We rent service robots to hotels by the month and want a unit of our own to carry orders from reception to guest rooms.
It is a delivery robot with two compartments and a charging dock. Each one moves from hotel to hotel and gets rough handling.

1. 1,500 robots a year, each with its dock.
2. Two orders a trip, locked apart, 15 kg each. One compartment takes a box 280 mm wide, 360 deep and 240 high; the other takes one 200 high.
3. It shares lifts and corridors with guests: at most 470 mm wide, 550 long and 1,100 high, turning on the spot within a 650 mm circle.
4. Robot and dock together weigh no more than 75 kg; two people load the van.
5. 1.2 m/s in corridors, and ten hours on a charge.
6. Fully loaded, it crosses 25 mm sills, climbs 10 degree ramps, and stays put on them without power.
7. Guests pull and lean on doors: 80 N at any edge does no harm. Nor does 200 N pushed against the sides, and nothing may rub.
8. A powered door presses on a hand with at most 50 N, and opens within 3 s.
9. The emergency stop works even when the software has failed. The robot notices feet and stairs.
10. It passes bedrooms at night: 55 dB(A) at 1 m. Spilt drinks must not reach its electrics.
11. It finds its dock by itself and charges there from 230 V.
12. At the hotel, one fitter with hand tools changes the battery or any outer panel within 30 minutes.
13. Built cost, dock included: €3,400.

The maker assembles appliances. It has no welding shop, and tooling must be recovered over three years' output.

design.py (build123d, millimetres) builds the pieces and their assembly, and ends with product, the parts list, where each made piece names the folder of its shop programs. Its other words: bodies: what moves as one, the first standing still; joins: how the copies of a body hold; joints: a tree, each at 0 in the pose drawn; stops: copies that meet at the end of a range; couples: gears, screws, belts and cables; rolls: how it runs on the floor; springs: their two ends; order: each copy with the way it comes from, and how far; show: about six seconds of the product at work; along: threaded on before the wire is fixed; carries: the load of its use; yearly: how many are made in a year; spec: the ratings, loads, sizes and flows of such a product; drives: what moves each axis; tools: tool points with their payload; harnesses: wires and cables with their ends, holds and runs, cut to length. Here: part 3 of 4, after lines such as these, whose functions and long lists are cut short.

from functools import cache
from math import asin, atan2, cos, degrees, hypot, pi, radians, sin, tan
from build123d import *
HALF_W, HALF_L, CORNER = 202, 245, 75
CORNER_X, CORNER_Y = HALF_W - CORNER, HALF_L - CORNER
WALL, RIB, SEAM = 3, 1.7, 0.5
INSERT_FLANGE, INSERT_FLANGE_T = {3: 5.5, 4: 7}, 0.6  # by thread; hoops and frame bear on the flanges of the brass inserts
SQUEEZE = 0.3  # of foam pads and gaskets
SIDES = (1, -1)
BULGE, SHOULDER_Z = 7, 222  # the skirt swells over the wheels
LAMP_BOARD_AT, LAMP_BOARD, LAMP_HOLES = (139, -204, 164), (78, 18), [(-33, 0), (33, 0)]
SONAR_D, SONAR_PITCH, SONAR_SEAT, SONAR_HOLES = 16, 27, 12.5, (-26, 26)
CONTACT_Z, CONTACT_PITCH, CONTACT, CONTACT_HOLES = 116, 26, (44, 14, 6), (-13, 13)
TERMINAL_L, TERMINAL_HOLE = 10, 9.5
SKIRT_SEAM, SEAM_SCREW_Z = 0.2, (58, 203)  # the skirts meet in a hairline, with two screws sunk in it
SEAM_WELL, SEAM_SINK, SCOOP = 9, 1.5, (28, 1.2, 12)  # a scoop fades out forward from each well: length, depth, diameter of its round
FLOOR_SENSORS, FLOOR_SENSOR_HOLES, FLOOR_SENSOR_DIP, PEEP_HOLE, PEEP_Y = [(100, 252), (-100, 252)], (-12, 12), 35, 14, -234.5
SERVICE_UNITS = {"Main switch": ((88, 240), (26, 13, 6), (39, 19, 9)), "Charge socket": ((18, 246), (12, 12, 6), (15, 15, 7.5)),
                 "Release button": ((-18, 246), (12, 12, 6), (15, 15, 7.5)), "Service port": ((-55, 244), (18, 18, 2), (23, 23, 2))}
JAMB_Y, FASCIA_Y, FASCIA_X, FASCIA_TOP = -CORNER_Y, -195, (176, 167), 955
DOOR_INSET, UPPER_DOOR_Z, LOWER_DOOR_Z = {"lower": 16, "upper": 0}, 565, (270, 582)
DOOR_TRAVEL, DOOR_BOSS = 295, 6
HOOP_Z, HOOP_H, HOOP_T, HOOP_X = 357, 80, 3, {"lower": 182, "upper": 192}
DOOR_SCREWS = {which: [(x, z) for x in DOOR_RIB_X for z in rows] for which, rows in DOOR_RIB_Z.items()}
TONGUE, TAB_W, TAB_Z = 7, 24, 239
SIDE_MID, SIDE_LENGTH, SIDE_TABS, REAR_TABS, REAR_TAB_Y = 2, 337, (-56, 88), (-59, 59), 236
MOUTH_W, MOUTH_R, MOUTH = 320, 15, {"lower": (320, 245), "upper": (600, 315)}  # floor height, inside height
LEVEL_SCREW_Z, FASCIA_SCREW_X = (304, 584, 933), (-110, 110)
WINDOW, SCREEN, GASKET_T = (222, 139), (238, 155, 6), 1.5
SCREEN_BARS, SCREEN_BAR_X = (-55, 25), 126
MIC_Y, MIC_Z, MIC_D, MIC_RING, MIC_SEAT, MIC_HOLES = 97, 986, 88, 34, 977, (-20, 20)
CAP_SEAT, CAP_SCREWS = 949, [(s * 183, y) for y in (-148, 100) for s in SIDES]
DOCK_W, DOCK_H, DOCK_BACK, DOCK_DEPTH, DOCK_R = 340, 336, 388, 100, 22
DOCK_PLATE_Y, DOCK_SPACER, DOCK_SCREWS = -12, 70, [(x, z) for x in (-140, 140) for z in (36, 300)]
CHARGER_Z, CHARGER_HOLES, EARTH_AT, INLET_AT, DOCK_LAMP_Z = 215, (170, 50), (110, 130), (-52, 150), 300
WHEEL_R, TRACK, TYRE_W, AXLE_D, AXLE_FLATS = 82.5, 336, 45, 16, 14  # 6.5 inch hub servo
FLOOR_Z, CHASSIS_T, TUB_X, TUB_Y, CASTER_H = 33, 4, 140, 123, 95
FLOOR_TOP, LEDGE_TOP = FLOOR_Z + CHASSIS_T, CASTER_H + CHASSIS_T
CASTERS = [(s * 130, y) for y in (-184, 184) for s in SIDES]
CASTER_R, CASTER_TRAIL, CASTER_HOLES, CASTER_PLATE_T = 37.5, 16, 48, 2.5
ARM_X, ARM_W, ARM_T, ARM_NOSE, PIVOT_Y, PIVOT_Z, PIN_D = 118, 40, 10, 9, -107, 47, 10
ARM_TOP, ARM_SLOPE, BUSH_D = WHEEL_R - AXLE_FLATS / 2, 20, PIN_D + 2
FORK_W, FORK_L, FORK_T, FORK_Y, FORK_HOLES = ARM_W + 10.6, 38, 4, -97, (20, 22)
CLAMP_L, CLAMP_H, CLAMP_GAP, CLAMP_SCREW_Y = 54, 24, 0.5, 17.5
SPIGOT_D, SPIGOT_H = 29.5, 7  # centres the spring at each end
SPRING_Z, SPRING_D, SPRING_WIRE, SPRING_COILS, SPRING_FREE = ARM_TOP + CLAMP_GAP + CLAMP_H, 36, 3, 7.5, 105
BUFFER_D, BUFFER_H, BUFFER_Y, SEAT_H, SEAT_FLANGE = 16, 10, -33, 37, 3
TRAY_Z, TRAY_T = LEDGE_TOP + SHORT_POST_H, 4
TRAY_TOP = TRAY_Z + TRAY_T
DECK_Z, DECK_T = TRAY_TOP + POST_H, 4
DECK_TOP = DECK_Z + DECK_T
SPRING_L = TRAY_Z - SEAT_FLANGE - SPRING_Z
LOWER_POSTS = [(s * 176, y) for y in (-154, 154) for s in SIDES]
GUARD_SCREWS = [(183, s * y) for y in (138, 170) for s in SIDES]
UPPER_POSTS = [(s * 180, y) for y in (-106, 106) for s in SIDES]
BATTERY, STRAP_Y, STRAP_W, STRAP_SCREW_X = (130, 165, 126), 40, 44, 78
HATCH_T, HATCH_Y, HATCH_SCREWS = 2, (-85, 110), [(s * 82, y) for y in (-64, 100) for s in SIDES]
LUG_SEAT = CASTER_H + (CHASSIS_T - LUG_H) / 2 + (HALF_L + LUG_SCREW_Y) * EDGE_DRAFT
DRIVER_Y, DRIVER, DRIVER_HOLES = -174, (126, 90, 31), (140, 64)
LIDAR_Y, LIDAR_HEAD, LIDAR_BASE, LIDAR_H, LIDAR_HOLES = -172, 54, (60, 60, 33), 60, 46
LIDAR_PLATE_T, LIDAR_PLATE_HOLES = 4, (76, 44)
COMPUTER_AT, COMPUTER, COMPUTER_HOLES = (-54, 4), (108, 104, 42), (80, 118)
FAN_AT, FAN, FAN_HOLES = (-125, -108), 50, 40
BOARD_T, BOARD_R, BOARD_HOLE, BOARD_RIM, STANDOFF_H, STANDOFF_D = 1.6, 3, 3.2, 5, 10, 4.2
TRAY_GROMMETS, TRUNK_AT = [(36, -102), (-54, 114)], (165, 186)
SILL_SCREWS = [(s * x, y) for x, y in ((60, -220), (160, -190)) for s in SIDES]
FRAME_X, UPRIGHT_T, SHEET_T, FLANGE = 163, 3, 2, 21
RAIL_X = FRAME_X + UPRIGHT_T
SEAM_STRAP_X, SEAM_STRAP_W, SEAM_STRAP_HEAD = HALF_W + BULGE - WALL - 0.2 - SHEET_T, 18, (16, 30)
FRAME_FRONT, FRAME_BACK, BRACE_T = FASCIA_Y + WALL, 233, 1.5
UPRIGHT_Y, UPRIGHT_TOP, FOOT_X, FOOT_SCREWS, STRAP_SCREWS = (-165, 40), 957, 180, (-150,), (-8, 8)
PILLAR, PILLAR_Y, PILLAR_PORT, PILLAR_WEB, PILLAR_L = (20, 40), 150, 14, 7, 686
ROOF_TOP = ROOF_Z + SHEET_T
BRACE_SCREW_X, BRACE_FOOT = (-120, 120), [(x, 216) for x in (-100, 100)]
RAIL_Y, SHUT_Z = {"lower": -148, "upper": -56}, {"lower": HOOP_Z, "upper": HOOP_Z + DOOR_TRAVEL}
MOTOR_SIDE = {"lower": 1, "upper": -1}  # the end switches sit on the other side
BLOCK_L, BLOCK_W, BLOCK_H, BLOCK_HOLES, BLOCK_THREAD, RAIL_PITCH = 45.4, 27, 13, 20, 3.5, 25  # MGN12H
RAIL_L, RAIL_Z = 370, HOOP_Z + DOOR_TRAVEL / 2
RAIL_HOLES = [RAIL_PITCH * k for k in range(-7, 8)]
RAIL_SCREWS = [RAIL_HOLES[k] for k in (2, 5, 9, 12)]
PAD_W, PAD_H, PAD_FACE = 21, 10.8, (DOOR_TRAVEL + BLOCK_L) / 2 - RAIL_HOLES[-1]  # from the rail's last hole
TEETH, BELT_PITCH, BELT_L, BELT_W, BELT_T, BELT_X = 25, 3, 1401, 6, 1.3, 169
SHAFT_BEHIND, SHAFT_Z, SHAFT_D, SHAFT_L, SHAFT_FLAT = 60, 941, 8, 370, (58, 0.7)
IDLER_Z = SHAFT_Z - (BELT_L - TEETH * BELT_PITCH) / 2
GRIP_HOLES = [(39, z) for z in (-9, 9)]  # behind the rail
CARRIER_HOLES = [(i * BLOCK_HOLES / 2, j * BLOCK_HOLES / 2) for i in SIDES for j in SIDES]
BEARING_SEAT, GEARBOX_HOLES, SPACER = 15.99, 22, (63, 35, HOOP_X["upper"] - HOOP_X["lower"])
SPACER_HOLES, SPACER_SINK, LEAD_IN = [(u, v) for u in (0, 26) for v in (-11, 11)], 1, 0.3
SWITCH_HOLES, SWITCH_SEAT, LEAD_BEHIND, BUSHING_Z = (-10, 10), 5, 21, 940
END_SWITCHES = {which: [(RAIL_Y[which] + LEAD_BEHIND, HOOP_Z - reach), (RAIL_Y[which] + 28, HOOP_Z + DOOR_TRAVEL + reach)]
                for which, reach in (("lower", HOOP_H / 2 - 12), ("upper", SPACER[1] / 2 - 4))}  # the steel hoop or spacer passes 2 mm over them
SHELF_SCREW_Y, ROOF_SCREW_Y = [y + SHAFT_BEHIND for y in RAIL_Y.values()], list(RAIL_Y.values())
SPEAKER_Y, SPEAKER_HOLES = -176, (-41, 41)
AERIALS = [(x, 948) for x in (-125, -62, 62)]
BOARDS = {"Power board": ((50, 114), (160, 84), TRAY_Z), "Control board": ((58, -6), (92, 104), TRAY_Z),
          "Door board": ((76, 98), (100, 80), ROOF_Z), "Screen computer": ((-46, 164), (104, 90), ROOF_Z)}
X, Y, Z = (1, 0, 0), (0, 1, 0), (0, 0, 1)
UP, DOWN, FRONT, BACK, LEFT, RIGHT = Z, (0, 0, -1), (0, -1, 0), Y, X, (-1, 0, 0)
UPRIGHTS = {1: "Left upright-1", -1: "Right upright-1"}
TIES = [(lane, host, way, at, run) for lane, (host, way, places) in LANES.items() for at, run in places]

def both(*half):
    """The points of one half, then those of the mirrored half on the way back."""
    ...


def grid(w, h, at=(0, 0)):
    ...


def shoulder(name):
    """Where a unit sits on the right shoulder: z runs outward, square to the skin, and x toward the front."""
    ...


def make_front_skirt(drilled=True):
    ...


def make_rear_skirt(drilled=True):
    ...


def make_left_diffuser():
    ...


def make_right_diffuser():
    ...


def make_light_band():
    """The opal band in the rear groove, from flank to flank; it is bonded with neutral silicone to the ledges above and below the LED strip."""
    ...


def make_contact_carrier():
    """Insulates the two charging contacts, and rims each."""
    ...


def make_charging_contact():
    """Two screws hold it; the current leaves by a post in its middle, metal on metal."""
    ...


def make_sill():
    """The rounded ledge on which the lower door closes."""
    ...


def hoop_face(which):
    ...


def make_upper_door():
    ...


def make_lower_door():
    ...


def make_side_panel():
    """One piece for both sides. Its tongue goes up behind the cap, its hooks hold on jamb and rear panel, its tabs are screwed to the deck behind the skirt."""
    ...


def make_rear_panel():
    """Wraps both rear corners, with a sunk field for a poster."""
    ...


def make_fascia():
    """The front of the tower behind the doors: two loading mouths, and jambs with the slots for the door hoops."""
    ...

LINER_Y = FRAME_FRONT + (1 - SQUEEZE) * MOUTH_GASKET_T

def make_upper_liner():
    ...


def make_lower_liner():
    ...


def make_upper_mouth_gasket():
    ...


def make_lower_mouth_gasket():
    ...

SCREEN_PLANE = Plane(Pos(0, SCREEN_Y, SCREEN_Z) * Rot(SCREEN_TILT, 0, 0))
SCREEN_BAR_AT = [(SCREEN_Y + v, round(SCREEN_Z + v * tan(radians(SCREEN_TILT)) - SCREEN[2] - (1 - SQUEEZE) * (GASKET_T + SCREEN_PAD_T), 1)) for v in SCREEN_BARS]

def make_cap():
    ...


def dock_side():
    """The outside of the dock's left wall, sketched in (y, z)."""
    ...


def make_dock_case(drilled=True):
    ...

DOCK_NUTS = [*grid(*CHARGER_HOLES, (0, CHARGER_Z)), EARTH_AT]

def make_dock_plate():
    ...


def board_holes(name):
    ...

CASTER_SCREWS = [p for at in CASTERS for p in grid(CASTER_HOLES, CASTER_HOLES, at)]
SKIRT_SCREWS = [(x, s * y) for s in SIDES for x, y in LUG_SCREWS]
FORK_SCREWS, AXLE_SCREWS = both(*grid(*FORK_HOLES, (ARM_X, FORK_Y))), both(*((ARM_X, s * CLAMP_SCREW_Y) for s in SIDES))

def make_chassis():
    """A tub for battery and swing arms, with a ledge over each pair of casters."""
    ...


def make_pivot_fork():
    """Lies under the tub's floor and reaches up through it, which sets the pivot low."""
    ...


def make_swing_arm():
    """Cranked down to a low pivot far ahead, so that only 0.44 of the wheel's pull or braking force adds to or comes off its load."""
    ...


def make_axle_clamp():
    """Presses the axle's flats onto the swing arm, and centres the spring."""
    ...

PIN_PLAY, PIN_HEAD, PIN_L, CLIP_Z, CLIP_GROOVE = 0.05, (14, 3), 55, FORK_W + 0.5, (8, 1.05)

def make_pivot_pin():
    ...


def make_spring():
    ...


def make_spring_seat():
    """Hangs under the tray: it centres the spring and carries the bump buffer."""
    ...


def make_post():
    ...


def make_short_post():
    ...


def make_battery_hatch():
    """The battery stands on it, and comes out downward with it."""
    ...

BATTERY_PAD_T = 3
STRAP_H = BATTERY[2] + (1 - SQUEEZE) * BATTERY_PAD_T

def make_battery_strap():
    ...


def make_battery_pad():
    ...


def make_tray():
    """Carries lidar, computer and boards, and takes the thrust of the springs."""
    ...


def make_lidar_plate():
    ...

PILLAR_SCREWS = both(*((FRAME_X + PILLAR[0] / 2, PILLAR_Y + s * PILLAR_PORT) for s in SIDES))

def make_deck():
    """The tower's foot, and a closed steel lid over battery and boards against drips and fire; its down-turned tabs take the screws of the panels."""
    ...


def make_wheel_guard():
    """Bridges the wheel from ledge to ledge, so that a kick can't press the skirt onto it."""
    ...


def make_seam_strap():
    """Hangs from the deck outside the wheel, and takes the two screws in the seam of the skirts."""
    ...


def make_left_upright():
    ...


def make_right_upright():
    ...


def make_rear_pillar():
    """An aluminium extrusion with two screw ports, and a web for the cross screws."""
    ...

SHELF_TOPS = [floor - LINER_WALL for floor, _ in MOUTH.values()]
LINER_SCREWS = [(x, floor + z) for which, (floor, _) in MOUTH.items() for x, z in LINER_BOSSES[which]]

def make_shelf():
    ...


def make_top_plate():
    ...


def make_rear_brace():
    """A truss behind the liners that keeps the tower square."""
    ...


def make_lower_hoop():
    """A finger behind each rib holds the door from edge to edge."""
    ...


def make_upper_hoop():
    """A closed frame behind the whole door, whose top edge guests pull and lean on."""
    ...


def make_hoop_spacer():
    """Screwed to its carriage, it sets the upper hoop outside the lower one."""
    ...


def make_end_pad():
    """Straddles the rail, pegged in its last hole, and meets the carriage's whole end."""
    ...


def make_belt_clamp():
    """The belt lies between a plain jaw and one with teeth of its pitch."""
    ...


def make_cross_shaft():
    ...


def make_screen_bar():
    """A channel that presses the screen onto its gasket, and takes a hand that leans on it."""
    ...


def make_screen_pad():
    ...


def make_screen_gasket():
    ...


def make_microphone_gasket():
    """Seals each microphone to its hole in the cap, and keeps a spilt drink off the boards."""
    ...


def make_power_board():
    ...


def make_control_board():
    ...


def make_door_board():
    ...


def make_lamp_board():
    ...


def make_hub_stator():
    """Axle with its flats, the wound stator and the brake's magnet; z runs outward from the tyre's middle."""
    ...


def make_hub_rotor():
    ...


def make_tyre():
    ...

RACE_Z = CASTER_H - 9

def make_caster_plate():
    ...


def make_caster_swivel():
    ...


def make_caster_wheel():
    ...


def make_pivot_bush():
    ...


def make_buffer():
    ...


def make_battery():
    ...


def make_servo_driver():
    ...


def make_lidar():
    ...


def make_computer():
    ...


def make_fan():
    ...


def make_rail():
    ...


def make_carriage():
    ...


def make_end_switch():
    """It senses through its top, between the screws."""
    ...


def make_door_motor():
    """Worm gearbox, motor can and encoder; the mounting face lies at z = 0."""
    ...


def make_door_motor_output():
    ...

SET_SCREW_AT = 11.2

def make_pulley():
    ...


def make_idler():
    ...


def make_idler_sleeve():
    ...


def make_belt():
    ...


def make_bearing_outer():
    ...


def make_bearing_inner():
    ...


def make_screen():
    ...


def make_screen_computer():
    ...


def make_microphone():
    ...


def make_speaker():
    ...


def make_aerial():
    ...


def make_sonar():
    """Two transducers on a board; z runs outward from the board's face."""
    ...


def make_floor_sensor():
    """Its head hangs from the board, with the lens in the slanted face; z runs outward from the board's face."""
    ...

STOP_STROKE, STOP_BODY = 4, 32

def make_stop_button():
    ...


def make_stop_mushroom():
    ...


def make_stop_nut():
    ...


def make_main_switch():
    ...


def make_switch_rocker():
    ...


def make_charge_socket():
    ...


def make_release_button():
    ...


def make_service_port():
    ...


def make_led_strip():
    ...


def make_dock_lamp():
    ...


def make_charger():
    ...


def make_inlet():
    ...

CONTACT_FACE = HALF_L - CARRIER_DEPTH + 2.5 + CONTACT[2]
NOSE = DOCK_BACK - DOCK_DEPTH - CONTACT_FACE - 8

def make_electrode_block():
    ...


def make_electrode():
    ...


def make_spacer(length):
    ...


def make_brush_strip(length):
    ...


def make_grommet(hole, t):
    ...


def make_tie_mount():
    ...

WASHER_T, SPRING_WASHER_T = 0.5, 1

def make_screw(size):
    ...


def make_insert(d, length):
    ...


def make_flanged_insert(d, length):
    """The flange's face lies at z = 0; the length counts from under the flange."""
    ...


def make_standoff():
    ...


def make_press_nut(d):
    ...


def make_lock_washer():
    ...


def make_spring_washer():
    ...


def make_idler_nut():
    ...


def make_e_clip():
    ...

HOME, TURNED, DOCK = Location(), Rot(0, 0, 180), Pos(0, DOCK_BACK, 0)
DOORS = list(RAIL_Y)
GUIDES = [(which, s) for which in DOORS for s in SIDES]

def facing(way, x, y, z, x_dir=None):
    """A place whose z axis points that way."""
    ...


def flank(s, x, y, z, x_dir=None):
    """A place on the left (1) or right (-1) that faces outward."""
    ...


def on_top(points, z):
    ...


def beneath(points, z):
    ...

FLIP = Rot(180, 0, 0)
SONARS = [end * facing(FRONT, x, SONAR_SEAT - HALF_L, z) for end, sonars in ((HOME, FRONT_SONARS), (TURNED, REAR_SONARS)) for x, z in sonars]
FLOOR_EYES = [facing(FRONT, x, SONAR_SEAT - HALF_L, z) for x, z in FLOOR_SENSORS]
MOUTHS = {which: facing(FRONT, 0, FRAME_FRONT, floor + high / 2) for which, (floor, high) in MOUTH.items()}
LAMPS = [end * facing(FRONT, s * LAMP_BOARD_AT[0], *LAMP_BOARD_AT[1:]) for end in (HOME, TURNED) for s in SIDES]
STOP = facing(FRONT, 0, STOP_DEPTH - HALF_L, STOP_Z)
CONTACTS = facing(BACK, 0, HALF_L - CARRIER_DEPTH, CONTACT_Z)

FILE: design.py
TERMINALS = [CONTACTS * Pos(0, s * CONTACT_PITCH / 2, 2.5) * FLIP for s in SIDES]
HUBS = [flank(s, TRACK / 2, 0, WHEEL_R) for s in SIDES]
PINS = [flank(s, ARM_X - FORK_W / 2, PIVOT_Y, PIVOT_Z, DOWN) for s in SIDES]
MOTORS = [flank(MOTOR_SIDE[w], FRAME_X, RAIL_Y[w] + SHAFT_BEHIND, SHAFT_Z, (0, -MOTOR_SIDE[w], 0)) for w in DOORS]
CARRIAGES = [flank(s, RAIL_X, RAIL_Y[w], SHUT_Z[w]) for w, s in GUIDES]
BEARINGS = [flank(s, RAIL_X, RAIL_Y[w] + SHAFT_BEHIND, SHAFT_Z) for w, s in GUIDES]
PULLEYS = [flank(s, BELT_X, RAIL_Y[w] + SHAFT_BEHIND, SHAFT_Z, UP) for w, s in GUIDES]
IDLERS = [flank(s, BELT_X, RAIL_Y[w] + SHAFT_BEHIND, IDLER_Z) for w, s in GUIDES]
RAIL_SEATS = [flank(s, RAIL_X + 3.5, RAIL_Y[w], RAIL_Z + z) for w, s in GUIDES for z in RAIL_SCREWS]
END_PADS = [flank(s, RAIL_X, RAIL_Y[w], RAIL_Z + end * RAIL_HOLES[-1], (0, s * end, 0)) for w, s in GUIDES for end in (-1, 1)]
SWITCHES = [flank(-MOTOR_SIDE[w], RAIL_X, y, z) for w in DOORS for y, z in END_SWITCHES[w]]
DOOR_BOSSES = [facing(BACK, x, hoop_face(w), z) for w in DOORS for x, z in DOOR_SCREWS[w]]
CARDS = {name: Pos(*at, z + STANDOFF_H) for name, (at, _, z) in BOARDS.items()}
STANDOFFS = [p for name, (_, _, z) in BOARDS.items() for p in on_top(board_holes(name), z)]
CHARGER = DOCK * facing(FRONT, 0, DOCK_PLATE_Y, CHARGER_Z)
ELECTRODES = DOCK * facing(FRONT, 0, -DOCK_DEPTH, CONTACT_Z)
INLET = DOCK * dock_side().location * Pos(*INLET_AT)
DOCK_LAMP = DOCK * facing(FRONT, 0, -DOCK_DEPTH, DOCK_LAMP_Z)
PANE = SCREEN_PLANE.offset((SQUEEZE - 1) * GASKET_T).location
EARTH = DOCK * facing(FRONT, EARTH_AT[0], DOCK_PLATE_Y, EARTH_AT[1])
LEVELS = list(zip(("Shelf-1", "Shelf-2", "Top plate-1"), LEVEL_SCREW_Z, (SHELF_SCREW_Y, SHELF_SCREW_Y, ROOF_SCREW_Y)))
STRAPS = {"Seam strap-1": 1, "Seam strap-2": -1}
PRESS_NUTS = {  # the sheet that each is pressed into, and its place
    "Press nut": [*((pan_copy, flank(s, FRAME_X - SHEET_T, y, z) * FLIP) for pan_copy, z, ys in LEVELS for s in SIDES for y in (*ys, PILLAR_Y)),
                  *((pan_copy, facing(BACK, x, FRAME_FRONT + SHEET_T, z)) for pan_copy, z, _ in LEVELS for x in FASCIA_SCREW_X),
                  *((pan_copy, facing(FRONT, x, FRAME_BACK - SHEET_T, z)) for pan_copy, z, _ in LEVELS for x in BRACE_SCREW_X),
                  *((strap, facing(DOWN, s * FOOT_X, y, DECK_Z - SHEET_T)) for strap, s in STRAPS.items() for y in STRAP_SCREWS),
                  *(("Battery strap-1", place) for place in on_top(both((STRAP_SCREW_X, STRAP_Y)), FLOOR_Z + SHEET_T)),
                  *(("Dock plate-1", DOCK * facing(BACK, x, DOCK_PLATE_Y + SHEET_T, z)) for x, z in DOCK_NUTS)],
    "Caster nut": [("Chassis-1", place) for place in on_top(CASTER_SCREWS, LEDGE_TOP)],
    "Seam nut": [(strap, flank(s, SEAM_STRAP_X, 0, z) * FLIP) for strap, s in STRAPS.items() for z in SEAM_SCREW_Z],
}
LEG = {w: HOOP_X[w] - RAIL_X for w in DOORS}

M3X6, M3X8, M4X6, M4X8, M6X16 = (f"ISO7380 {size}" for size in ("M3x6", "M3x8", "M4x6", "M4x8", "M6x16"))
SHORT_TAPPER, TAPPER = "TAPPING 2.2x6.5", "TAPPING 2.9x9.5"
SCREWS = {
    "Caster screw": ("ISO7380 M6x12", beneath(CASTER_SCREWS, CASTER_H - CASTER_PLATE_T)),
    "Fork screw": ("ISO10642 M4x8", beneath(FORK_SCREWS, FLOOR_Z - FORK_T)),
    "Axle screw": ("ISO4762 M6x25", beneath(AXLE_SCREWS, ARM_TOP - ARM_T)),
    "Post screw": (M6X16, beneath(LOWER_POSTS, CASTER_H) + beneath(UPPER_POSTS, TRAY_Z) + on_top(LOWER_POSTS, TRAY_TOP)
                   + on_top(UPPER_POSTS[:2], DECK_TOP + UPRIGHT_T) + on_top(UPPER_POSTS[2:], DECK_TOP)),
    "Seat screw": (M6X16, on_top(both((ARM_X, 0)), TRAY_TOP)),
    "Guard screw": (M4X8, on_top(both(*GUARD_SCREWS), LEDGE_TOP + CHASSIS_T)),
    "Hatch screw": (M4X6, beneath(HATCH_SCREWS, FLOOR_Z - HATCH_T)),
    "Battery strap screw": (M4X8, beneath(both((STRAP_SCREW_X, STRAP_Y)), FLOOR_Z - HATCH_T)),
    "Driver screw": (M4X8, on_top(grid(*DRIVER_HOLES, (0, DRIVER_Y)), LEDGE_TOP + 3)),
    "Lidar screw": (M3X8, beneath(grid(LIDAR_HOLES, LIDAR_HOLES, (0, LIDAR_Y)), TRAY_TOP)),
    "Tray screw": (M4X8, on_top(grid(*LIDAR_PLATE_HOLES, (0, LIDAR_Y)), TRAY_TOP + LIDAR_PLATE_T) + on_top(grid(*COMPUTER_HOLES, COMPUTER_AT), TRAY_TOP + 3)),
    "Fan screw": ("ISO7380 M4x16", on_top(grid(FAN_HOLES, FAN_HOLES, FAN_AT), TRAY_TOP + 10)),
    "Board screw": (M3X6, [p * Pos(0, 0, STANDOFF_H + BOARD_T) for p in STANDOFFS]),
    "Pillar foot screw": ("ISO7380 M5x16", beneath(PILLAR_SCREWS, DECK_Z)),
    "Sill screw": ("TAPPING 2.9x13", beneath(SILL_SCREWS, DECK_Z)),
    "Strap screw": ("ISO7380 M4x12", on_top(both(*((FOOT_X, y) for y in STRAP_SCREWS)), DECK_TOP + UPRIGHT_T)),
    "Foot screw": (M4X8, on_top(both(*((FOOT_X, y) for y in FOOT_SCREWS)), DECK_TOP + UPRIGHT_T) + on_top(BRACE_FOOT, DECK_TOP + BRACE_T)),
    "Frame screw": (M4X8, [p for _, z, ys in LEVELS for p in [flank(s, RAIL_X, y, z) for s in SIDES for y in ys] + [facing(BACK, x, FRAME_BACK + BRACE_T, z) for x in BRACE_SCREW_X]]),
    "Pillar screw": ("ISO7380 M4x25", [flank(s, FRAME_X + PILLAR[0], PILLAR_Y, z) for z in LEVEL_SCREW_Z for s in SIDES]),
    "Liner screw": (TAPPER, [facing(BACK, x, FRAME_BACK + BRACE_T, z) for x, z in LINER_SCREWS]),
    "Fascia screw": (M4X8, [facing(FRONT, x, FASCIA_Y, z) for x in FASCIA_SCREW_X for z in LEVEL_SCREW_Z]),
    "Rail screw": ("ISO4762 M3x8", [p * Pos(0, 0, SPRING_WASHER_T) for p in RAIL_SEATS]),
    "End pad screw": ("ISO7380 M3x14", [p * Pos(0, 0, PAD_H) for p in END_PADS]),
    "Sensor screw": (M3X8, [p * Pos(0, z, SWITCH_SEAT) for p in SWITCHES for z in SWITCH_HOLES]),
    "Gearbox screw": (M3X8, [p * Pos(u, v, UPRIGHT_T) for p in MOTORS for u, v in grid(GEARBOX_HOLES, GEARBOX_HOLES)]),
    "Set screw": ("ISO4026 M4x5", [p * facing(X, SHAFT_D / 2 - SHAFT_FLAT[1] + 5, 0, SET_SCREW_AT) for p in PULLEYS]),
    "Idler screw": ("ISO7380 M5x20", [p * Pos(0, 0, 8) for p in IDLERS]),
    "Door screw": (M3X6, [p * Pos(0, 0, HOOP_T) for p in DOOR_BOSSES]),
    "Lower hoop screw": ("ISO10642 M3x6", [p * Pos(u, v, LEG["lower"]) for p in CARRIAGES[:2] for u, v in CARRIER_HOLES]),
    "Upper hoop screw": ("ISO10642 M4x12", [p * Pos(u, v, LEG["upper"]) for p in CARRIAGES[2:] for u, v in SPACER_HOLES]),
    "Spacer screw": ("ISO10642 M3x12", [p * Pos(u, v, BLOCK_H + SPACER[2] - SPACER_SINK) for p in CARRIAGES[2:] for u, v in CARRIER_HOLES]),
    "Lower clamp screw": (TAPPER, [p * Pos(u, v, LEG["lower"]) for p in CARRIAGES[:2] for u, v in GRIP_HOLES]),
    "Upper clamp screw": ("TAPPING 2.9x22", [p * Pos(u, v, LEG["upper"]) for p in CARRIAGES[2:] for u, v in GRIP_HOLES]),
    "Speaker screw": ("ISO4762 M2x5", on_top([(x, SPEAKER_Y) for x in SPEAKER_HOLES], ROOF_TOP + 3)),
    "Screen screw": (TAPPER, [p for y, z in SCREEN_BAR_AT for p in beneath(both((SCREEN_BAR_X, y)), z - SHEET_T)]),
    "Microphone screw": (SHORT_TAPPER, beneath([(x, MIC_Y) for x in MIC_HOLES], MIC_SEAT - BOARD_T)),
    "Cap screw": (M4X8, beneath(CAP_SCREWS[:2], CAP_SEAT - UPRIGHT_T) + beneath(CAP_SCREWS[2:], CAP_SEAT - SHEET_T)),

    "Panel screw": (M4X8, [flank(s, HALF_W - WALL, SIDE_MID + s * y, TAB_Z) for s in SIDES for y in SIDE_TABS] + [facing(BACK, x, REAR_TAB_Y + WALL, TAB_Z) for x in REAR_TABS]),
    "Sonar screw": (SHORT_TAPPER, [p * Pos(x, 0, -BOARD_T) * FLIP for p in SONARS for x in SONAR_HOLES]),
    "Floor sensor screw": (SHORT_TAPPER, [p * Pos(x, 0, -BOARD_T) * FLIP for p in FLOOR_EYES for x in FLOOR_SENSOR_HOLES]),
    "Lamp screw": (TAPPER, [p * Pos(u, v, BOARD_T) for p in LAMPS for u, v in LAMP_HOLES]),
    "Contact screw": ("ISO7380 M4x10", [CONTACTS * Pos(x, s * CONTACT_PITCH / 2, -WALL) * FLIP for s in SIDES for x in CONTACT_HOLES]),
    "Terminal screw": (M4X6, [p * Pos(0, 0, WASHER_T + TERMINAL_L) for p in TERMINALS]),
    "Skirt screw": (M3X6, beneath(SKIRT_SCREWS, LUG_SEAT)),
    "Seam screw": ("WAFER M4x6", [flank(s, HALF_W + BULGE - SEAM_SINK, 0, z) for s in SIDES for z in SEAM_SCREW_Z]),
    "Charger screw": (M4X8, [CHARGER * Pos(u, v, 3) for u, v in grid(*CHARGER_HOLES)]),
    "Earth screw": (M4X6, [EARTH * Pos(0, 0, WASHER_T)]),
    "Electrode screw": (M4X8, [ELECTRODES * Pos(u, v, -WALL) * FLIP for u, v in grid(46, 46)]),
    "Dock screw": (M4X8, [DOCK * facing(BACK, x, DOCK_PLATE_Y + SHEET_T, z) for x, z in DOCK_SCREWS]),
}


def copies(piece, places):
    return [place * piece for place in places]


def screws(name):
    size, places = SCREWS[name]
    return copies(make_screw(size), places)


if __name__ == "__main__":
    arms = on_top(both((ARM_X, 0)), 0)
    dock_bosses = [DOCK * facing(BACK, x, DOCK_PLATE_Y - DOCK_SPACER, z) for x, z in DOCK_SCREWS]
    assembly = Compound(children=[
        HOME * make_chassis(),  # Chassis-1
        *copies(make_caster_plate(), on_top(CASTERS, 0)),  # Caster plate
        *copies(make_caster_swivel(), on_top(CASTERS, 0)),  # Caster swivel
        *copies(make_caster_wheel(), [facing(X, x, y + CASTER_TRAIL, CASTER_R) for x, y in CASTERS]),  # Caster wheel
        *copies(make_pivot_fork(), arms),  # Pivot fork
        *copies(make_swing_arm(), arms),  # Swing arm
        *copies(make_pivot_bush(), [arm * flank(s, ARM_W / 2, PIVOT_Y, PIVOT_Z) for arm in arms for s in SIDES]),  # Pivot bush
        *copies(make_pivot_pin(), PINS),  # Pivot pin
        *copies(make_e_clip(), [p * Pos(0, 0, CLIP_Z) for p in PINS]),  # Pin clip
        *copies(make_axle_clamp(), [arm * Pos(0, 0, ARM_TOP + CLAMP_GAP) for arm in arms]),  # Axle clamp
        *copies(make_hub_stator(), HUBS),  # Hub motor stator
        *copies(make_hub_rotor(), HUBS),  # Hub motor rotor
        *copies(make_tyre(), HUBS),  # Tyre
        *copies(make_spring(), [arm * Pos(0, 0, SPRING_Z) for arm in arms]),  # Suspension spring
        *copies(make_spring_seat(), beneath(both((ARM_X, 0)), TRAY_Z)),  # Spring seat
        *copies(make_buffer(), on_top(both((ARM_X, BUFFER_Y)), FLOOR_TOP) + beneath(both((ARM_X, 0)), TRAY_Z - SEAT_H)),  # Buffer
        *copies(make_short_post(), on_top(LOWER_POSTS, LEDGE_TOP)),  # Short post
        *copies(make_post(), on_top(UPPER_POSTS, TRAY_TOP)),  # Post
        Pos(0, 0, FLOOR_Z - HATCH_T) * make_battery_hatch(),  # Battery hatch-1
        Pos(0, 0, FLOOR_Z) * make_battery(),  # Battery-1
        Pos(0, STRAP_Y, FLOOR_Z + STRAP_H - BATTERY_PAD_T) * make_battery_pad(),  # Battery pad-1
        Pos(0, STRAP_Y, FLOOR_Z) * make_battery_strap(),  # Battery strap-1
        Pos(0, DRIVER_Y, LEDGE_TOP) * make_servo_driver(),  # Servo driver-1
        Pos(0, 0, TRAY_Z) * make_tray(),  # Tray-1
        Pos(0, LIDAR_Y, TRAY_TOP) * make_lidar_plate(),  # Lidar plate-1
        Pos(0, LIDAR_Y, TRAY_TOP + LIDAR_PLATE_T) * make_lidar(),  # Lidar-1
        Pos(*COMPUTER_AT, TRAY_TOP) * make_computer(),  # Navigation computer-1
        Pos(*FAN_AT, TRAY_TOP) * make_fan(),  # Fan-1
        *copies(make_standoff(), STANDOFFS),  # Standoff
        CARDS["Power board"] * make_power_board(),  # Power board-1
        CARDS["Control board"] * make_control_board(),  # Control board-1
        CARDS["Door board"] * make_door_board(),  # Door board-1
        CARDS["Screen computer"] * make_screen_computer(),  # Screen computer-1
        *copies(make_grommet(24, TRAY_T), on_top(TRAY_GROMMETS, TRAY_TOP) + on_top(both(TRUNK_AT), DECK_TOP)),  # Grommet
        *copies(make_grommet(13, UPRIGHT_T), [flank(-MOTOR_SIDE[w], RAIL_X, RAIL_Y[w] + 28, BUSHING_Z) for w in DOORS]),  # Small grommet
        *copies(make_tie_mount(), [facing(way, *at, run) for _, _, way, at, run in TIES]),  # Tie mount
        HOME * make_deck(),  # Deck-1
        *copies(make_seam_strap(), [HOME, TURNED]),  # Seam strap
        *copies(make_wheel_guard(), [HOME, TURNED]),  # Wheel guard
        HOME * make_left_upright(),  # Left upright-1
        HOME * make_right_upright(),  # Right upright-1
        *copies(make_rear_pillar(), on_top(both((FRAME_X + PILLAR[0] / 2, PILLAR_Y)), DECK_TOP)),  # Rear pillar
        HOME * make_rear_brace(),  # Rear brace-1
        *copies(make_shelf(), [Pos(0, 0, z) for z in SHELF_TOPS]),  # Shelf
        HOME * make_top_plate(),  # Top plate-1
        *copies(make_press_nut(4), [place for _, place in PRESS_NUTS["Press nut"]]),  # Press nut
        *copies(make_press_nut(4), [place for _, place in PRESS_NUTS["Seam nut"]]),  # Seam nut
        *copies(make_press_nut(6), [place for _, place in PRESS_NUTS["Caster nut"]]),  # Caster nut
        Pos(0, LINER_Y, MOUTH["lower"][0]) * make_lower_liner(),  # Lower liner-1
        Pos(0, LINER_Y, MOUTH["upper"][0]) * make_upper_liner(),  # Upper liner-1
        *copies(make_rail(), [flank(s, RAIL_X, RAIL_Y[w], RAIL_Z) for w, s in GUIDES]),  # Rail
        *copies(make_spring_washer(), RAIL_SEATS),  # Rail washer
        *copies(make_carriage(), CARRIAGES),  # Carriage
        *copies(make_end_pad(), END_PADS),  # End pad
        *copies(make_end_switch(), SWITCHES),  # End sensor
        *copies(make_door_motor(), MOTORS),  # Door motor
        *copies(make_door_motor_output(), MOTORS),  # Door motor output
        *copies(make_cross_shaft(), [Pos(0, y + SHAFT_BEHIND, SHAFT_Z) for y in RAIL_Y.values()]),  # Cross shaft
        *copies(make_bearing_outer(), BEARINGS),  # Bearing outer ring
        *copies(make_bearing_inner(), BEARINGS),  # Bearing inner ring
        *copies(make_pulley(), PULLEYS),  # Pulley
        *copies(make_idler(), IDLERS),  # Idler
        *copies(make_idler_sleeve(), IDLERS),  # Idler sleeve
        *copies(make_idler_nut(), [p * Pos(0, 0, FRAME_X - BELT_X) * FLIP for p in IDLERS]),  # Idler nut
        *copies(make_belt(), [Pos(0, 0, (SHAFT_Z - IDLER_Z) / 2) * p for p in IDLERS]),  # Belt
        *copies(make_belt_clamp(), [p * Pos(0, 0, BLOCK_H) for p in CARRIAGES]),  # Belt clamp
        *copies(make_hoop_spacer(), [p * Pos(0, 0, BLOCK_H) for p in CARRIAGES[2:]]),  # Hoop spacer
        Pos(0, 0, SHUT_Z["lower"]) * make_lower_hoop(),  # Lower hoop-1
        Pos(0, 0, SHUT_Z["upper"]) * make_upper_hoop(),  # Upper hoop-1
        HOME * make_lower_door(),  # Lower door-1
        HOME * make_upper_door(),  # Upper door-1
        *copies(make_flanged_insert(3, 4), DOOR_BOSSES),  # Door insert
        facing(BACK, 0, WALL - HALF_L, UPPER_DOOR_Z + 10) * make_brush_strip(2 * CORNER_X),  # Brush strip-1
        HOME * make_fascia(),  # Fascia-1
        MOUTHS["lower"] * make_lower_mouth_gasket(),  # Lower mouth gasket-1
        MOUTHS["upper"] * make_upper_mouth_gasket(),  # Upper mouth gasket-1
        facing(FRONT, 0, FASCIA_Y, LOWER_DOOR_Z[1] - 7) * make_brush_strip(MOUTH_W - 10),  # Shaft brush-1
        HOME * make_sill(),  # Sill-1
        *copies(make_side_panel(), [Pos(0, SIDE_MID, 0) * end for end in (HOME, TURNED)]),  # Side panel
        HOME * make_rear_panel(),  # Rear panel-1
        HOME * make_cap(),  # Cap-1
        *copies(make_flanged_insert(4, 6), beneath(CAP_SCREWS, CAP_SEAT)),  # Cap insert
        SCREEN_PLANE.location * make_screen_gasket(),  # Screen gasket-1
        PANE * make_screen(),  # Touchscreen-1
        *copies(make_screen_pad(), [Pos(0, y, z) for y, z in SCREEN_BAR_AT]),  # Screen pad
        *copies(make_screen_bar(), [Pos(0, y, z) for y, z in SCREEN_BAR_AT]),  # Screen bar
        Pos(0, MIC_Y, MIC_Z - WALL) * make_microphone_gasket(),  # Microphone gasket-1
        Pos(0, MIC_Y, MIC_SEAT) * make_microphone(),  # Microphone array-1
        Pos(0, SPEAKER_Y, ROOF_TOP) * make_speaker(),  # Speaker-1
        *copies(make_aerial(), [facing(BACK, x, FRAME_FRONT, z) for x, z in AERIALS]),  # Aerial
        HOME * make_front_skirt(),  # Front skirt-1
        TURNED * make_rear_skirt(),  # Rear skirt-1
        *copies(make_left_diffuser(), [HOME, TURNED]),  # Left diffuser
        *copies(make_right_diffuser(), [HOME, TURNED]),  # Right diffuser
        *copies(make_lamp_board(), LAMPS),  # Lamp board
        TURNED * make_light_band(),  # Light band-1
        TURNED * make_led_strip(),  # LED strip-1
        *copies(make_sonar(), SONARS),  # Sonar
        *copies(make_floor_sensor(), FLOOR_EYES),  # Floor sensor
        STOP * make_stop_button(),  # Emergency stop button-1
        STOP * make_stop_mushroom(),  # Emergency stop mushroom-1
        STOP * Pos(0, 0, -WALL) * FLIP * make_stop_nut(),  # Button nut-1
        CONTACTS * make_contact_carrier(),  # Contact carrier-1
        *copies(make_charging_contact(), [CONTACTS * Pos(0, s * CONTACT_PITCH / 2, 2.5) for s in SIDES]),  # Charging contact
        *copies(make_lock_washer(), TERMINALS),  # Terminal lock washer
        *copies(make_spacer(TERMINAL_L), [p * Pos(0, 0, WASHER_T) for p in TERMINALS]),  # Terminal post
        shoulder("Main switch") * make_main_switch(),  # Main switch-1
        shoulder("Main switch") * make_switch_rocker(),  # Main switch rocker-1
        shoulder("Charge socket") * make_charge_socket(),  # Charge socket-1
        shoulder("Release button") * make_release_button(),  # Release button-1
        shoulder("Service port") * make_service_port(),  # Service port-1
        DOCK * make_dock_case(),  # Dock case-1
        DOCK * make_dock_plate(),  # Dock plate-1
        *copies(make_insert(4, 6), dock_bosses),  # Dock insert
        *copies(make_spacer(DOCK_SPACER), dock_bosses),  # Dock spacer
        CHARGER * make_charger(),  # Charger-1
        EARTH * make_lock_washer(),  # Earth lock washer-1
        INLET * make_inlet(),  # Mains inlet-1
        DOCK_LAMP * make_dock_lamp(),  # Dock lamp-1
        ELECTRODES * make_electrode_block(),  # Electrode block-1
        *copies(make_electrode(), [ELECTRODES * Pos(0, s * CONTACT_PITCH / 2, NOSE) for s in SIDES]),  # Electrode
        *screws("Caster screw"),  # Caster screw
        *screws("Fork screw"),  # Fork screw
        *screws("Axle screw"),  # Axle screw
        *screws("Post screw"),  # Post screw
        *screws("Seat screw"),  # Seat screw
        *screws("Guard screw"),  # Guard screw
        *screws("Hatch screw"),  # Hatch screw
        *screws("Battery strap screw"),  # Battery strap screw
        *screws("Driver screw"),  # Driver screw
        *screws("Lidar screw"),  # Lidar screw
        *screws("Tray screw"),  # Tray screw
        *screws("Fan screw"),  # Fan screw
        *screws("Board screw"),  # Board screw
        *screws("Pillar foot screw"),  # Pillar foot screw
        *screws("Sill screw"),  # Sill screw
        *screws("Strap screw"),  # Strap screw
        *screws("Foot screw"),  # Foot screw
        *screws("Frame screw"),  # Frame screw
        *screws("Pillar screw"),  # Pillar screw
        *screws("Liner screw"),  # Liner screw
        *screws("Fascia screw"),  # Fascia screw
        *screws("Rail screw"),  # Rail screw
        *screws("End pad screw"),  # End pad screw
        *screws("Sensor screw"),  # Sensor screw
        *screws("Gearbox screw"),  # Gearbox screw
        *screws("Set screw"),  # Set screw
        *screws("Idler screw"),  # Idler screw
        *screws("Door screw"),  # Door screw
        *screws("Lower hoop screw"),  # Lower hoop screw
        *screws("Upper hoop screw"),  # Upper hoop screw
        *screws("Spacer screw"),  # Spacer screw
        *screws("Lower clamp screw"),  # Lower clamp screw
        *screws("Upper clamp screw"),  # Upper clamp screw
        *screws("Speaker screw"),  # Speaker screw
        *screws("Screen screw"),  # Screen screw
        *screws("Microphone screw"),  # Microphone screw
        *screws("Cap screw"),  # Cap screw
        *screws("Panel screw"),  # Panel screw
        *screws("Sonar screw"),  # Sonar screw
        *screws("Floor sensor screw"),  # Floor sensor screw
        *screws("Lamp screw"),  # Lamp screw
        *screws("Contact screw"),  # Contact screw
        *screws("Terminal screw"),  # Terminal screw
        *screws("Skirt screw"),  # Skirt screw
        *screws("Seam screw"),  # Seam screw
        *screws("Charger screw"),  # Charger screw
        *screws("Earth screw"),  # Earth screw
        *screws("Electrode screw"),  # Electrode screw
        *screws("Dock screw"),  # Dock screw
    ])


# ---------------------------------------------------------------- the product
def named(name, *numbers):
    """Copies of a piece by their numbers; all copies of a screw if none are given."""
    return [f"{name}-{k}" for k in numbers or range(1, len(SCREWS[name][1]) + 1)]


def first(name, count):
    return named(name, *range(1, count + 1))


def made(name, material, finish):
    return {name: {"folder": name.lower().replace(" ", "_"), "material": material, "finish": finish}}


def bought(what, finish, material, grams, threads=()):
    return {"bought": what, "finish": finish, "material": material, "grams": grams, **({"threads": list(threads)} if threads else {})}


PITCH = {3: 0.5, 4: 0.7, 5: 0.8, 6: 1, 22: 1}


def thread(d, start, end, male=False):
    return {"male": male, "d": d, "pitch": PITCH[d], "from": start, "to": end}


def tapped(d, points, z0, z1):
    return [thread(d, (x, y, z0), (x, y, z1)) for x, y in points]


WHITE, COPPER, POWDER, ZINC = "#f1ede4 plastic", "#c58a63 paint", "dark grey paint", "zinc steel"
S235, DC01 = "mild steel S235", "steel DC01"
MADE = [
    ("ABS", WHITE, ["Sill", "Fascia", "Cap", "Lower liner", "Upper liner"]),
    ("ABS V0", WHITE, ["Front skirt", "Rear skirt", "Dock case"]),
    ("ABS", COPPER, ["Upper door", "Lower door", "Side panel", "Rear panel"]),
    ("PC", "#d6ecff plastic", ["Left diffuser", "Right diffuser"]),
    ("PC", "#a9c8ff plastic", ["Light band"]),
    ("PBT-GF30 V0", "black plastic", ["Contact carrier"]),
    ("acetal (POM)", "black plastic", ["Belt clamp"]),
    ("TPU", "black rubber", ["End pad"]),
    (S235, POWDER, ["Chassis"]),
    (S235, ZINC, ["Pivot fork", "Wheel guard", "Deck", "Left upright", "Right upright", "Lower hoop", "Hoop spacer"]),
    ("structural steel S355", ZINC, ["Tray"]),
    (DC01, ZINC, ["Battery hatch", "Battery strap", "Seam strap", "Shelf", "Rear brace", "Screen bar", "Dock plate"]),
    ("free-cutting steel 11SMnPb30", ZINC, ["Post", "Short post"]),
    ("stainless steel 303", "stainless steel", ["Pivot pin", "Cross shaft"]),
    ("aluminium 6061-T6", "aluminium", ["Swing arm", "Axle clamp", "Spring seat"]),
    ("aluminium 5052-H32", "aluminium", ["Lidar plate", "Upper hoop", "Top plate"]),
    ("aluminium 6063-T6", "aluminium", ["Rear pillar"]),
    ("brass C260", "brass", ["Charging contact"]),
    ("spring steel", "blackened steel", ["Suspension spring"]),
    ("foam", "black foam", ["Battery pad", "Screen pad", "Screen gasket", "Microphone gasket", "Lower mouth gasket", "Upper mouth gasket"]),
    ("FR4", "green plastic", ["Power board", "Control board", "Door board"]),
    ("FR4", "white plastic", ["Lamp board"]),
]
HUB = "6.5 inch brushless hub servo motor 24 V 250 W, 6.5 N m, 16 N m peak, with spring-applied brake 9 N m, two sealed bearings, Hall sensors, 1024 line encoder and tyre"
CASTER = "twin-wheel swivel castor 75 mm with polyurethane treads, plate 62 x 62, ball race, 60 kg"
GUIDE = f"miniature profile rail MGN12 x {RAIL_L} with MGN12H carriage"
GEARMOTOR = "worm gear motor 24 V 20 W, 40:1, 100 rpm, 1 N m, self-locking, 8 mm D bore, Hall encoder, suppressed"
BEARING = "flanged ball bearing F688ZZ 8 x 16 x 5"
IDLER = "toothed idler HTD 3M 25 teeth on ball bearings, 5 mm bore"
STOP_UNIT = "emergency stop button 22 mm, latching, twist release, two NC contacts 24 V 3 A"
MAIN_SWITCH = "oval snap-in rocker switch, 30 V 10 A"
LOCKED = " with nylon locking patch"
BRUSHES = "sprung charging electrode block, two poles, 60 V 10 A"
PIECES = {
    **{k: v for material, finish, names in MADE for name in names for k, v in made(name, material, finish).items()},
    **{name: {"bought": size if size.startswith("TAPPING") or name == "Earth screw" else size + LOCKED} for name, (size, _) in SCREWS.items()},
    "Seam screw": bought("wafer head socket screw M4 x 6, head 8 x 1.2" + LOCKED, "blackened steel", "steel", 1, [thread(4, (0, 0, 0), (0, 0, -6), True)]),
    "Pin clip": {"bought": "DIN6799 8"},
    "Press nut": {"bought": "CLINCH M4"},
    "Seam nut": {"bought": "CLINCH M4"},
    "Caster nut": {"bought": "CLINCH M6"},
    **dict.fromkeys(("Earth lock washer", "Terminal lock washer"), bought("toothed lock washer DIN 6797 A 4.3", ZINC, "spring steel", 0.1)),
    "Rail washer": bought("spring washer DIN 7980 3", ZINC, "spring steel", 0.1),
    "Idler nut": {"bought": "ISO4032 M5"},
    "Standoff": {"bought": "STANDOFF M3x10"},
    **{name: bought(f"flanged knurled brass heat-set insert M{d} x {length}, flange {INSERT_FLANGE[d]} x {INSERT_FLANGE_T}", "brass", "brass", grams, tapped(d, [(0, 0)], 0, -length - INSERT_FLANGE_T))
       for name, d, length, grams in (("Door insert", 3, 4, 0.3), ("Cap insert", 4, 6, 0.5))},
    "Dock insert": {"bought": "INSERT M4x6"},
    "Hub motor stator": bought(HUB, "steel", "steel", 2000),
    "Hub motor rotor": bought(HUB, "black paint", "aluminium", 1400),
    "Tyre": bought(HUB, "black rubber", "rubber", 420),
    "Caster plate": bought(CASTER, ZINC, "steel", 140),
    "Caster swivel": bought(CASTER, "grey plastic", "PA6-GF30", 50),
    "Caster wheel": bought(CASTER, "dark grey plastic", "PA6", 140),
    "Pivot bush": bought("flanged PTFE-lined plain bush 10 x 12 x 9", "steel", "steel", 3),
    "Buffer": bought("rubber buffer 16 x 10, M6 stud" + LOCKED, "black rubber", "rubber NR", 7, [thread(6, (0, 0, 0), (0, 0, -8), True)]),
    "Battery": bought("LiFePO4 battery pack 25.6 V 25 Ah with BMS protection, thermistor and fuel gauge on CAN, XT60 socket", "#2456a6 plastic", "lithium cells", 5800),
    "Servo driver": bought("two-channel hub servo driver 24 V, 15 A a channel, 30 A peak, CAN, hard-wired stop input", "black paint", "aluminium", 450),
    "Lidar": bought("2D lidar scanner 25 m, Ethernet, 12 V 3 W", "black plastic", "PC", 170, tapped(3, grid(LIDAR_HOLES, LIDAR_HOLES), 0, 6)),
    "Navigation computer": bought("fanless box computer 12 V 15 W, two Ethernet ports, CAN", "aluminium", "aluminium", 750),
    "Fan": bought("fan 50 x 10, 12 V 1 W", "black plastic", "PBT", 20),
    "Screen computer": bought("Android single-board computer 12 V 8 W with Wi-Fi, 4G, lift radio and audio amplifier", "#1d5c38 plastic", "FR4", 110),
    "Touchscreen": bought("10.1 inch touch display module 1280 x 800, 4 W", "#1668e8 plastic", "glass", 380),
    "Microphone array": bought("USB ring of six microphones with waterproof membranes, 5 V 0.5 W", "#1d5c38 plastic", "FR4", 20),
    "Speaker": bought("boxed speaker 8 ohm 3 W", "black plastic", "ABS", 45),
    "Aerial": bought("adhesive antenna 44 x 10 with U.FL lead", "black plastic", "FR4", 2),
    "Sonar": bought("ultrasonic range sensor 40 kHz, two transducers, 5 V 0.1 W", "black plastic", "FR4", 10),
    "Floor sensor": bought("time-of-flight depth sensor, 8 x 8 zones over 60 x 60 degrees, 3.5 m, UART, 5 V 0.4 W, with lead", "black plastic", "FR4", 4),
    "Rail": bought(GUIDE, "steel", "steel", 240),
    "Carriage": bought(GUIDE, "steel", "steel", 54, tapped(3, CARRIER_HOLES, BLOCK_H, BLOCK_H - BLOCK_THREAD)),
    "End sensor": bought("flat inductive proximity sensor 5 to 24 V, NPN, 4 mm, with lead", "#e0a010 plastic", "PBT", 12),
    "Door motor": bought(GEARMOTOR, "zinc", "zinc", 300, tapped(3, grid(GEARBOX_HOLES, GEARBOX_HOLES), 0, -7)),
    "Door motor output": bought(GEARMOTOR, "brass", "brass", 50),
    "Bearing outer ring": bought(BEARING, "steel", "steel", 3),
    "Bearing inner ring": bought(BEARING, "steel", "steel", 1.5),
    "Pulley": bought("toothed pulley HTD 3M 25 teeth, 8 mm bore", "aluminium", "aluminium", 13, [thread(4, (9, 0, SET_SCREW_AT), (SHAFT_D / 2, 0, SET_SCREW_AT))]),
    "Idler": bought(IDLER, "aluminium", "aluminium", 8),
    "Idler sleeve": bought(IDLER, "steel", "steel", 6),
    "Belt": bought(f"toothed belt HTD {BELT_L}-3M-6, 3 mm pitch, glass cord", "black rubber", "rubber CR", 20),
    "Brush strip": bought("adhesive pile brush strip 7 x 12", "black felt", "felt", 8),
    "Shaft brush": bought("adhesive pile brush strip 7 x 12, 310 long", "black felt", "felt", 10),
    "Emergency stop button": bought(STOP_UNIT, "light grey plastic", "PA6", 28, [thread(22, (0, 0, 0), (0, 0, -14), True)]),
    "Emergency stop mushroom": bought(STOP_UNIT, "#d8232f plastic", "PA6", 8),
    "Button nut": bought("panel nut M22 x 1", "black plastic", "PA6", 2, [thread(22, (0, 0, 0), (0, 0, 5))]),
    "Main switch": bought(MAIN_SWITCH, "#a9a7a2 plastic", "PA6", 5),
    "Main switch rocker": bought(MAIN_SWITCH, "black plastic", "PA6", 1),
    "Charge socket": bought("snap-in DC socket 5.5 x 2.5, 30 V 8 A", "black plastic", "PA6", 4),
    "Release button": bought("snap-in momentary push button 12 mm, 30 V 2 A", "black plastic", "PA6", 4),
    "Service port": bought("snap-in USB type A panel socket, square bezel, JST PH header behind", "#a9a7a2 plastic", "PA6", 5),
    "LED strip": {**bought("self-adhesive COB LED strip 8 x 700, blue, 12 V 2.8 W, with solder pads", "white plastic", "silicone", 12), "flexible": True},
    "Grommet": bought("rubber grommet for a 24 mm hole, bore 20", "black rubber", "rubber EPDM", 2),
    "Small grommet": bought("rubber grommet for a 13 mm hole, bore 9", "black rubber", "rubber EPDM", 1),
    "Tie mount": bought("adhesive cable tie mount 12.5 x 12.5", "white plastic", "PA6", 0.4),
    "Charger": bought("enclosed LiFePO4 charger, 230 V in, 29.2 V 5 A out, live only while it senses a battery", "black paint", "aluminium", 620),
    "Mains inlet": bought("snap-in IEC C14 inlet 250 V with 2 A fuse", "black plastic", "PA6 V0", 14),
    "Dock lamp": bought("snap-in LED indicator 8 mm, 30 V 0.2 W, with leads", "green plastic", "PC", 3),
    "Electrode block": bought(BRUSHES, "black plastic", "PA6-GF30 V0", 120, tapped(4, grid(46, 46), 0, 7)),
    "Electrode": bought(BRUSHES, "brass", "copper", 20),
    **{name: bought(f"hexagon spacer M4 x {length}, male and female", "brass", "brass", grams, [thread(4, (0, 0, 0), (0, 0, -6), True), thread(4, (0, 0, length), (0, 0, length - 8))])
       for name, length, grams in (("Dock spacer", DOCK_SPACER, 24), ("Terminal post", TERMINAL_L, 3))},
}

HANDS = [("left", 1, 1), ("right", -1, 2)]  # name, side, number of its copies
NUTS = {f"{name}-{k}": nut for name, nuts in PRESS_NUTS.items() for k, nut in enumerate(nuts, 1)}
DOCK_COPIES = ["Dock case-1", "Dock plate-1", "Charger-1", "Earth lock washer-1", "Mains inlet-1", "Dock lamp-1", "Electrode block-1", *first("Electrode", 2), *first("Dock insert", 4),
               *first("Dock spacer", 4), *(c for name in ("Charger screw", "Earth screw", "Electrode screw", "Dock screw") for c in named(name)),
               *(nut for nut, (sheet, _) in NUTS.items() if sheet == "Dock plate-1")]


def pair(name, k):
    return named(name, 2 * k - 1, 2 * k)


def four(name, k):
    return named(name, *range(4 * k - 3, 4 * k + 1))


def on_door(k):
    """The numbers of one door's inserts and screws."""
    count = len(DOOR_BOSSES) // 2
    return range(count * (k - 1) + 1, count * k + 1)


def hinge(name, on, at, axis, **more):
    return {"name": name, "type": "hinge", "on": on, "moves": name, "at": at, "axis": axis, **more}


# the arm's underside meets the lower buffer, the clamp's spigot the upper one
LOW_BUFFER, SPIGOT_EDGE = (BUFFER_Y - BUFFER_D / 2 - PIVOT_Y, FLOOR_TOP + BUFFER_H - PIVOT_Z), (SPIGOT_D / 2 - 0.5 - PIVOT_Y, SPRING_Z + SPIGOT_H - PIVOT_Z)
DROOP = round(degrees(atan2(*LOW_BUFFER[::-1]) + asin(ARM_NOSE / hypot(*LOW_BUFFER))) - ARM_SLOPE, 1)
BUMP = round(degrees(asin((TRAY_Z - SEAT_H - BUFFER_H - PIVOT_Z) / hypot(*SPIGOT_EDGE)) - atan2(*SPIGOT_EDGE[::-1])), 1)
RUN = 500
STROKE = {"lower": [0, DOOR_TRAVEL], "upper": [-DOOR_TRAVEL, 0]}

BODIES = {"frame": ["Chassis-1"], "stop": ["Emergency stop mushroom-1"], "dock": DOCK_COPIES}
JOINTS = [{"name": "stop", "type": "slide", "on": "frame", "moves": "stop", "at": STOP.position, "axis": BACK, "range": [0, STOP_STROKE],
           "holds_by": ["Emergency stop button-1", "Emergency stop mushroom-1"]},
          # no guide joins dock and robot: the dock stands on the floor, and stays there when the robot drives off
          {"name": "dock", "type": "slide", "on": "frame", "moves": "dock", "at": (0, CONTACT_FACE, CONTACT_Z), "axis": BACK, "range": [0, RUN], "loose": True}]
STOPS = [{"joint": "stop", "at": at, "between": ["Emergency stop mushroom-1", "Emergency stop button-1"]} for at in (0, STOP_STROKE)]
COUPLES, DRIVES, SPRINGS = [], [], []
for hand, s, k in HANDS:
    arm, wheel = f"{hand} suspension", f"{hand} wheel"
    BODIES[arm] = [f"Swing arm-{k}", f"Axle clamp-{k}", f"Hub motor stator-{k}", *pair("Pivot bush", k), *pair("Axle screw", k)]
    BODIES[wheel] = [f"Hub motor rotor-{k}", f"Tyre-{k}"]
    JOINTS += [hinge(arm, "frame", (s * ARM_X, PIVOT_Y, PIVOT_Z), X, range=[DROOP, BUMP]), hinge(wheel, arm, (s * TRACK / 2, 0, WHEEL_R), X)]
    STOPS += [{"joint": arm, "at": DROOP, "between": [f"Swing arm-{k}", f"Buffer-{k}"]}, {"joint": arm, "at": BUMP, "between": [f"Axle clamp-{k}", f"Buffer-{k + 2}"]}]
    SPRINGS += [{"copy": f"Suspension spring-{k}", "from": [arm, (s * ARM_X, 0, SPRING_Z)], "to": ["frame", (s * ARM_X, 0, SPRING_Z + SPRING_L)]}]
    DRIVES += [{"joint": wheel, "by": [f"Hub motor stator-{k}", f"Hub motor rotor-{k}"], "rated": 6.5, "peak": 16, "speed": 1044, "brake": True}]

for k, (x, y) in enumerate(CASTERS, 1):
    BODIES |= {f"caster swivel {k}": [f"Caster swivel-{k}"], f"caster wheel {k}": [f"Caster wheel-{k}"]}
    JOINTS += [hinge(f"caster swivel {k}", "frame", (x, y, RACE_Z - 2), Z), hinge(f"caster wheel {k}", f"caster swivel {k}", (x, y + CASTER_TRAIL, CASTER_R), X)]
for k, which in enumerate(DOORS, 1):
    slide, shaft, title, y = f"{which} door", f"{which} shaft", which.title(), RAIL_Y[which]
    BODIES[slide] = [f"{title} door-1", f"{title} hoop-1", *pair("Carriage", k), *pair("Belt clamp", k), *named("Door insert", *on_door(k)), *named("Door screw", *on_door(k)),
                     *named(f"{title} hoop screw"), *named(f"{title} clamp screw"), *(["Brush strip-1", *first("Hoop spacer", 2), *named("Spacer screw")] if which == "upper" else [])]
    BODIES[shaft] = [f"Cross shaft-{k}", f"Door motor output-{k}", *pair("Pulley", k), *pair("Set screw", k), *pair("Bearing inner ring", k)]
    JOINTS += [{"name": slide, "type": "slide", "on": "frame", "moves": slide, "at": (RAIL_X + 6, y, SHUT_Z[which]), "axis": Z, "range": STROKE[which]},
               hinge(shaft, "frame", (0, y + SHAFT_BEHIND, SHAFT_Z), X)]
    STOPS += [{"joint": slide, "at": at, "between": [f"Carriage-{2 * k - 1}", f"End pad-{4 * k - 3 + end}"]} for end, at in enumerate(STROKE[which])]
    # the clamp is no wheel: it grips one strand, so a turn of the shaft moves the door 75 mm
    COUPLES += [{"follows": shaft, "drive": slide, "ratio": -360 / (TEETH * BELT_PITCH), "between": [f"Pulley-{2 * k - 1}", f"Belt clamp-{2 * k - 1}"], "belt": f"Belt-{2 * k - 1}"}]
    # it has no brake, but a worm that locks itself
    DRIVES += [{"joint": slide, "by": [f"Door motor-{k}", f"Door motor output-{k}"], "rated": 50, "peak": 60, "speed": 125, "brake": True}]
    for hand, s, j in HANDS:
        idler, n = f"{which} {hand} idler", 2 * k - 2 + j
        BODIES[idler] = [f"Idler-{n}"]
        JOINTS += [hinge(idler, "frame", (s * (BELT_X + BELT_W / 2), y + SHAFT_BEHIND, IDLER_Z), X)]
        COUPLES += [{"follows": idler, "drive": shaft, "between": [f"Idler-{n}", f"Pulley-{n}"], "belt": f"Belt-{n}"}]

ON_TRAY, ON_ROOF = range(1, 11), range(11, 19)  # numbers of the standoffs and their screws
MOUTH_GASKETS = ["Lower mouth gasket-1", "Upper mouth gasket-1"]
MOUNTS = dict(zip(first("Tie mount", len(TIES)), TIES))
JOINS = [
    *([bush, f"Swing arm-{k}", "press"] for k in (1, 2) for bush in pair("Pivot bush", k)),
    # standoffs and nuts are clinched: the sheet flows into their undercut
    *([f"Standoff-{k}", "Tray-1" if k in ON_TRAY else "Top plate-1", "press"] for k in (*ON_TRAY, *ON_ROOF)),
    *([nut, sheet, "press"] for nut, (sheet, _) in NUTS.items()),
    *([f"Bearing outer ring-{k}", UPRIGHTS[s], "press"] for k, (_, s) in enumerate(GUIDES, 1)),
    # the knurled inserts are set with heat
    *([insert, f"{which.title()} door-1", "press"] for k, which in enumerate(DOORS, 1) for insert in named("Door insert", *on_door(k))),
    *([insert, "Cap-1", "press"] for insert in first("Cap insert", 4)),
    *([insert, "Dock case-1", "press"] for insert in first("Dock insert", 4)),
    *([f"{hand} diffuser-{k}", f"{end} skirt-1", "glue"] for hand in ("Left", "Right") for k, end in ((1, "Front"), (2, "Rear"))),
    *([aerial, "Fascia-1", "glue"] for aerial in first("Aerial", 3)),
    *([f"Screen pad-{k}", f"Screen bar-{k}", "glue"] for k in (1, 2)),
    *([mount, host, "glue"] for mount, (_, host, *_) in MOUNTS.items()),
    ["Screen gasket-1", "Cap-1", "glue"], ["Screen gasket-1", "Touchscreen-1", "glue"],  # double-sided foam tape
    ["Microphone gasket-1", "Cap-1", "glue"], ["Battery pad-1", "Battery strap-1", "glue"], ["Brush strip-1", "Upper door-1", "glue"],
    *([seal, "Fascia-1", "glue"] for seal in (*MOUTH_GASKETS, "Shaft brush-1")),
    ["LED strip-1", "Rear skirt-1", "glue"], ["Light band-1", "Rear skirt-1", "glue"],
    *([f"{name}-1", "Front skirt-1" if y < 0 else "Rear skirt-1", "snap"] for name, ((y, _), *_) in SERVICE_UNITS.items()),
    ["Mains inlet-1", "Dock case-1", "snap"], ["Dock lamp-1", "Dock case-1", "snap"],
]


def put(what, way, travel=40):
    return {"put": [what] if isinstance(what, str) else what, "from": way, "travel": travel}


def outward(place):
    return tuple(round(v, 4) + 0.0 for v in Plane(place).z_dir)


def way_by_way(ways, travel):
    """One step for each way from which these copies come."""
    return [put([copy for copy in ways if ways[copy] == way], way, travel) for way in dict.fromkeys(ways.values())]


def drive_in(name, *numbers):
    size, places = SCREWS[name]
    return way_by_way({f"{name}-{k}": outward(places[k - 1]) for k in numbers or range(1, len(places) + 1)}, float(size.split("x")[-1]) + 6)


def with_nuts(sheet):
    return [{"put": [sheet]}, *way_by_way({nut: outward(place) for nut, (host, place) in NUTS.items() if host == sheet}, 10)]


def drive_beside(name, lift, *numbers):
    """Steps for screws that are brought in from the side of the tower, and then driven."""
    places = SCREWS[name][1]
    return [{"put": [f"{name}-{k}"], "path": [tuple(lift * v for v in outward(places[k - 1])), (places[k - 1].position.X / 3, 0, 0)]} for k in numbers]


def group(name, *steps):
    return {"group": name, "steps": list(steps)}


def stick_mounts(*hosts):
    return way_by_way({mount: way for mount, (_, host, way, *_) in MOUNTS.items() if host in hosts}, 10)


def guide_steps(k, s):
    """Rail, carriage, pads and idler of one door on one side."""
    out, aside = (s, 0, 0), {f"Carriage-{k}": (0, 0, -6 if k <= 2 else 6)}  # the carriage is slid off the nearest screw
    return [put([f"Rail-{k}", f"Carriage-{k}"], out),
            *({**step, "aside": aside} for step in (put(four("Rail washer", k), out), *drive_in("Rail screw", *range(4 * k - 3, 4 * k + 1)))),
            put(pair("End pad", k), out), *drive_in("End pad screw", 2 * k - 1, 2 * k),
            put([f"Idler-{k}", f"Idler sleeve-{k}"], out), *drive_in("Idler screw", k), put(f"Idler nut-{k}", (-s, 0, 0), 15)]


def shelf_steps(k):
    """Screws an upright and a pillar to both shelves."""
    return [*drive_in("Frame screw", *(n + 2 * k - j for n in (0, 6) for j in (1, 0))), *drive_in("Pillar screw", k, k + 2)]


def foot_steps(k):
    return [*drive_beside("Foot screw", 11, k), *drive_in("Pillar foot screw", 2 * k - 1, 2 * k)]
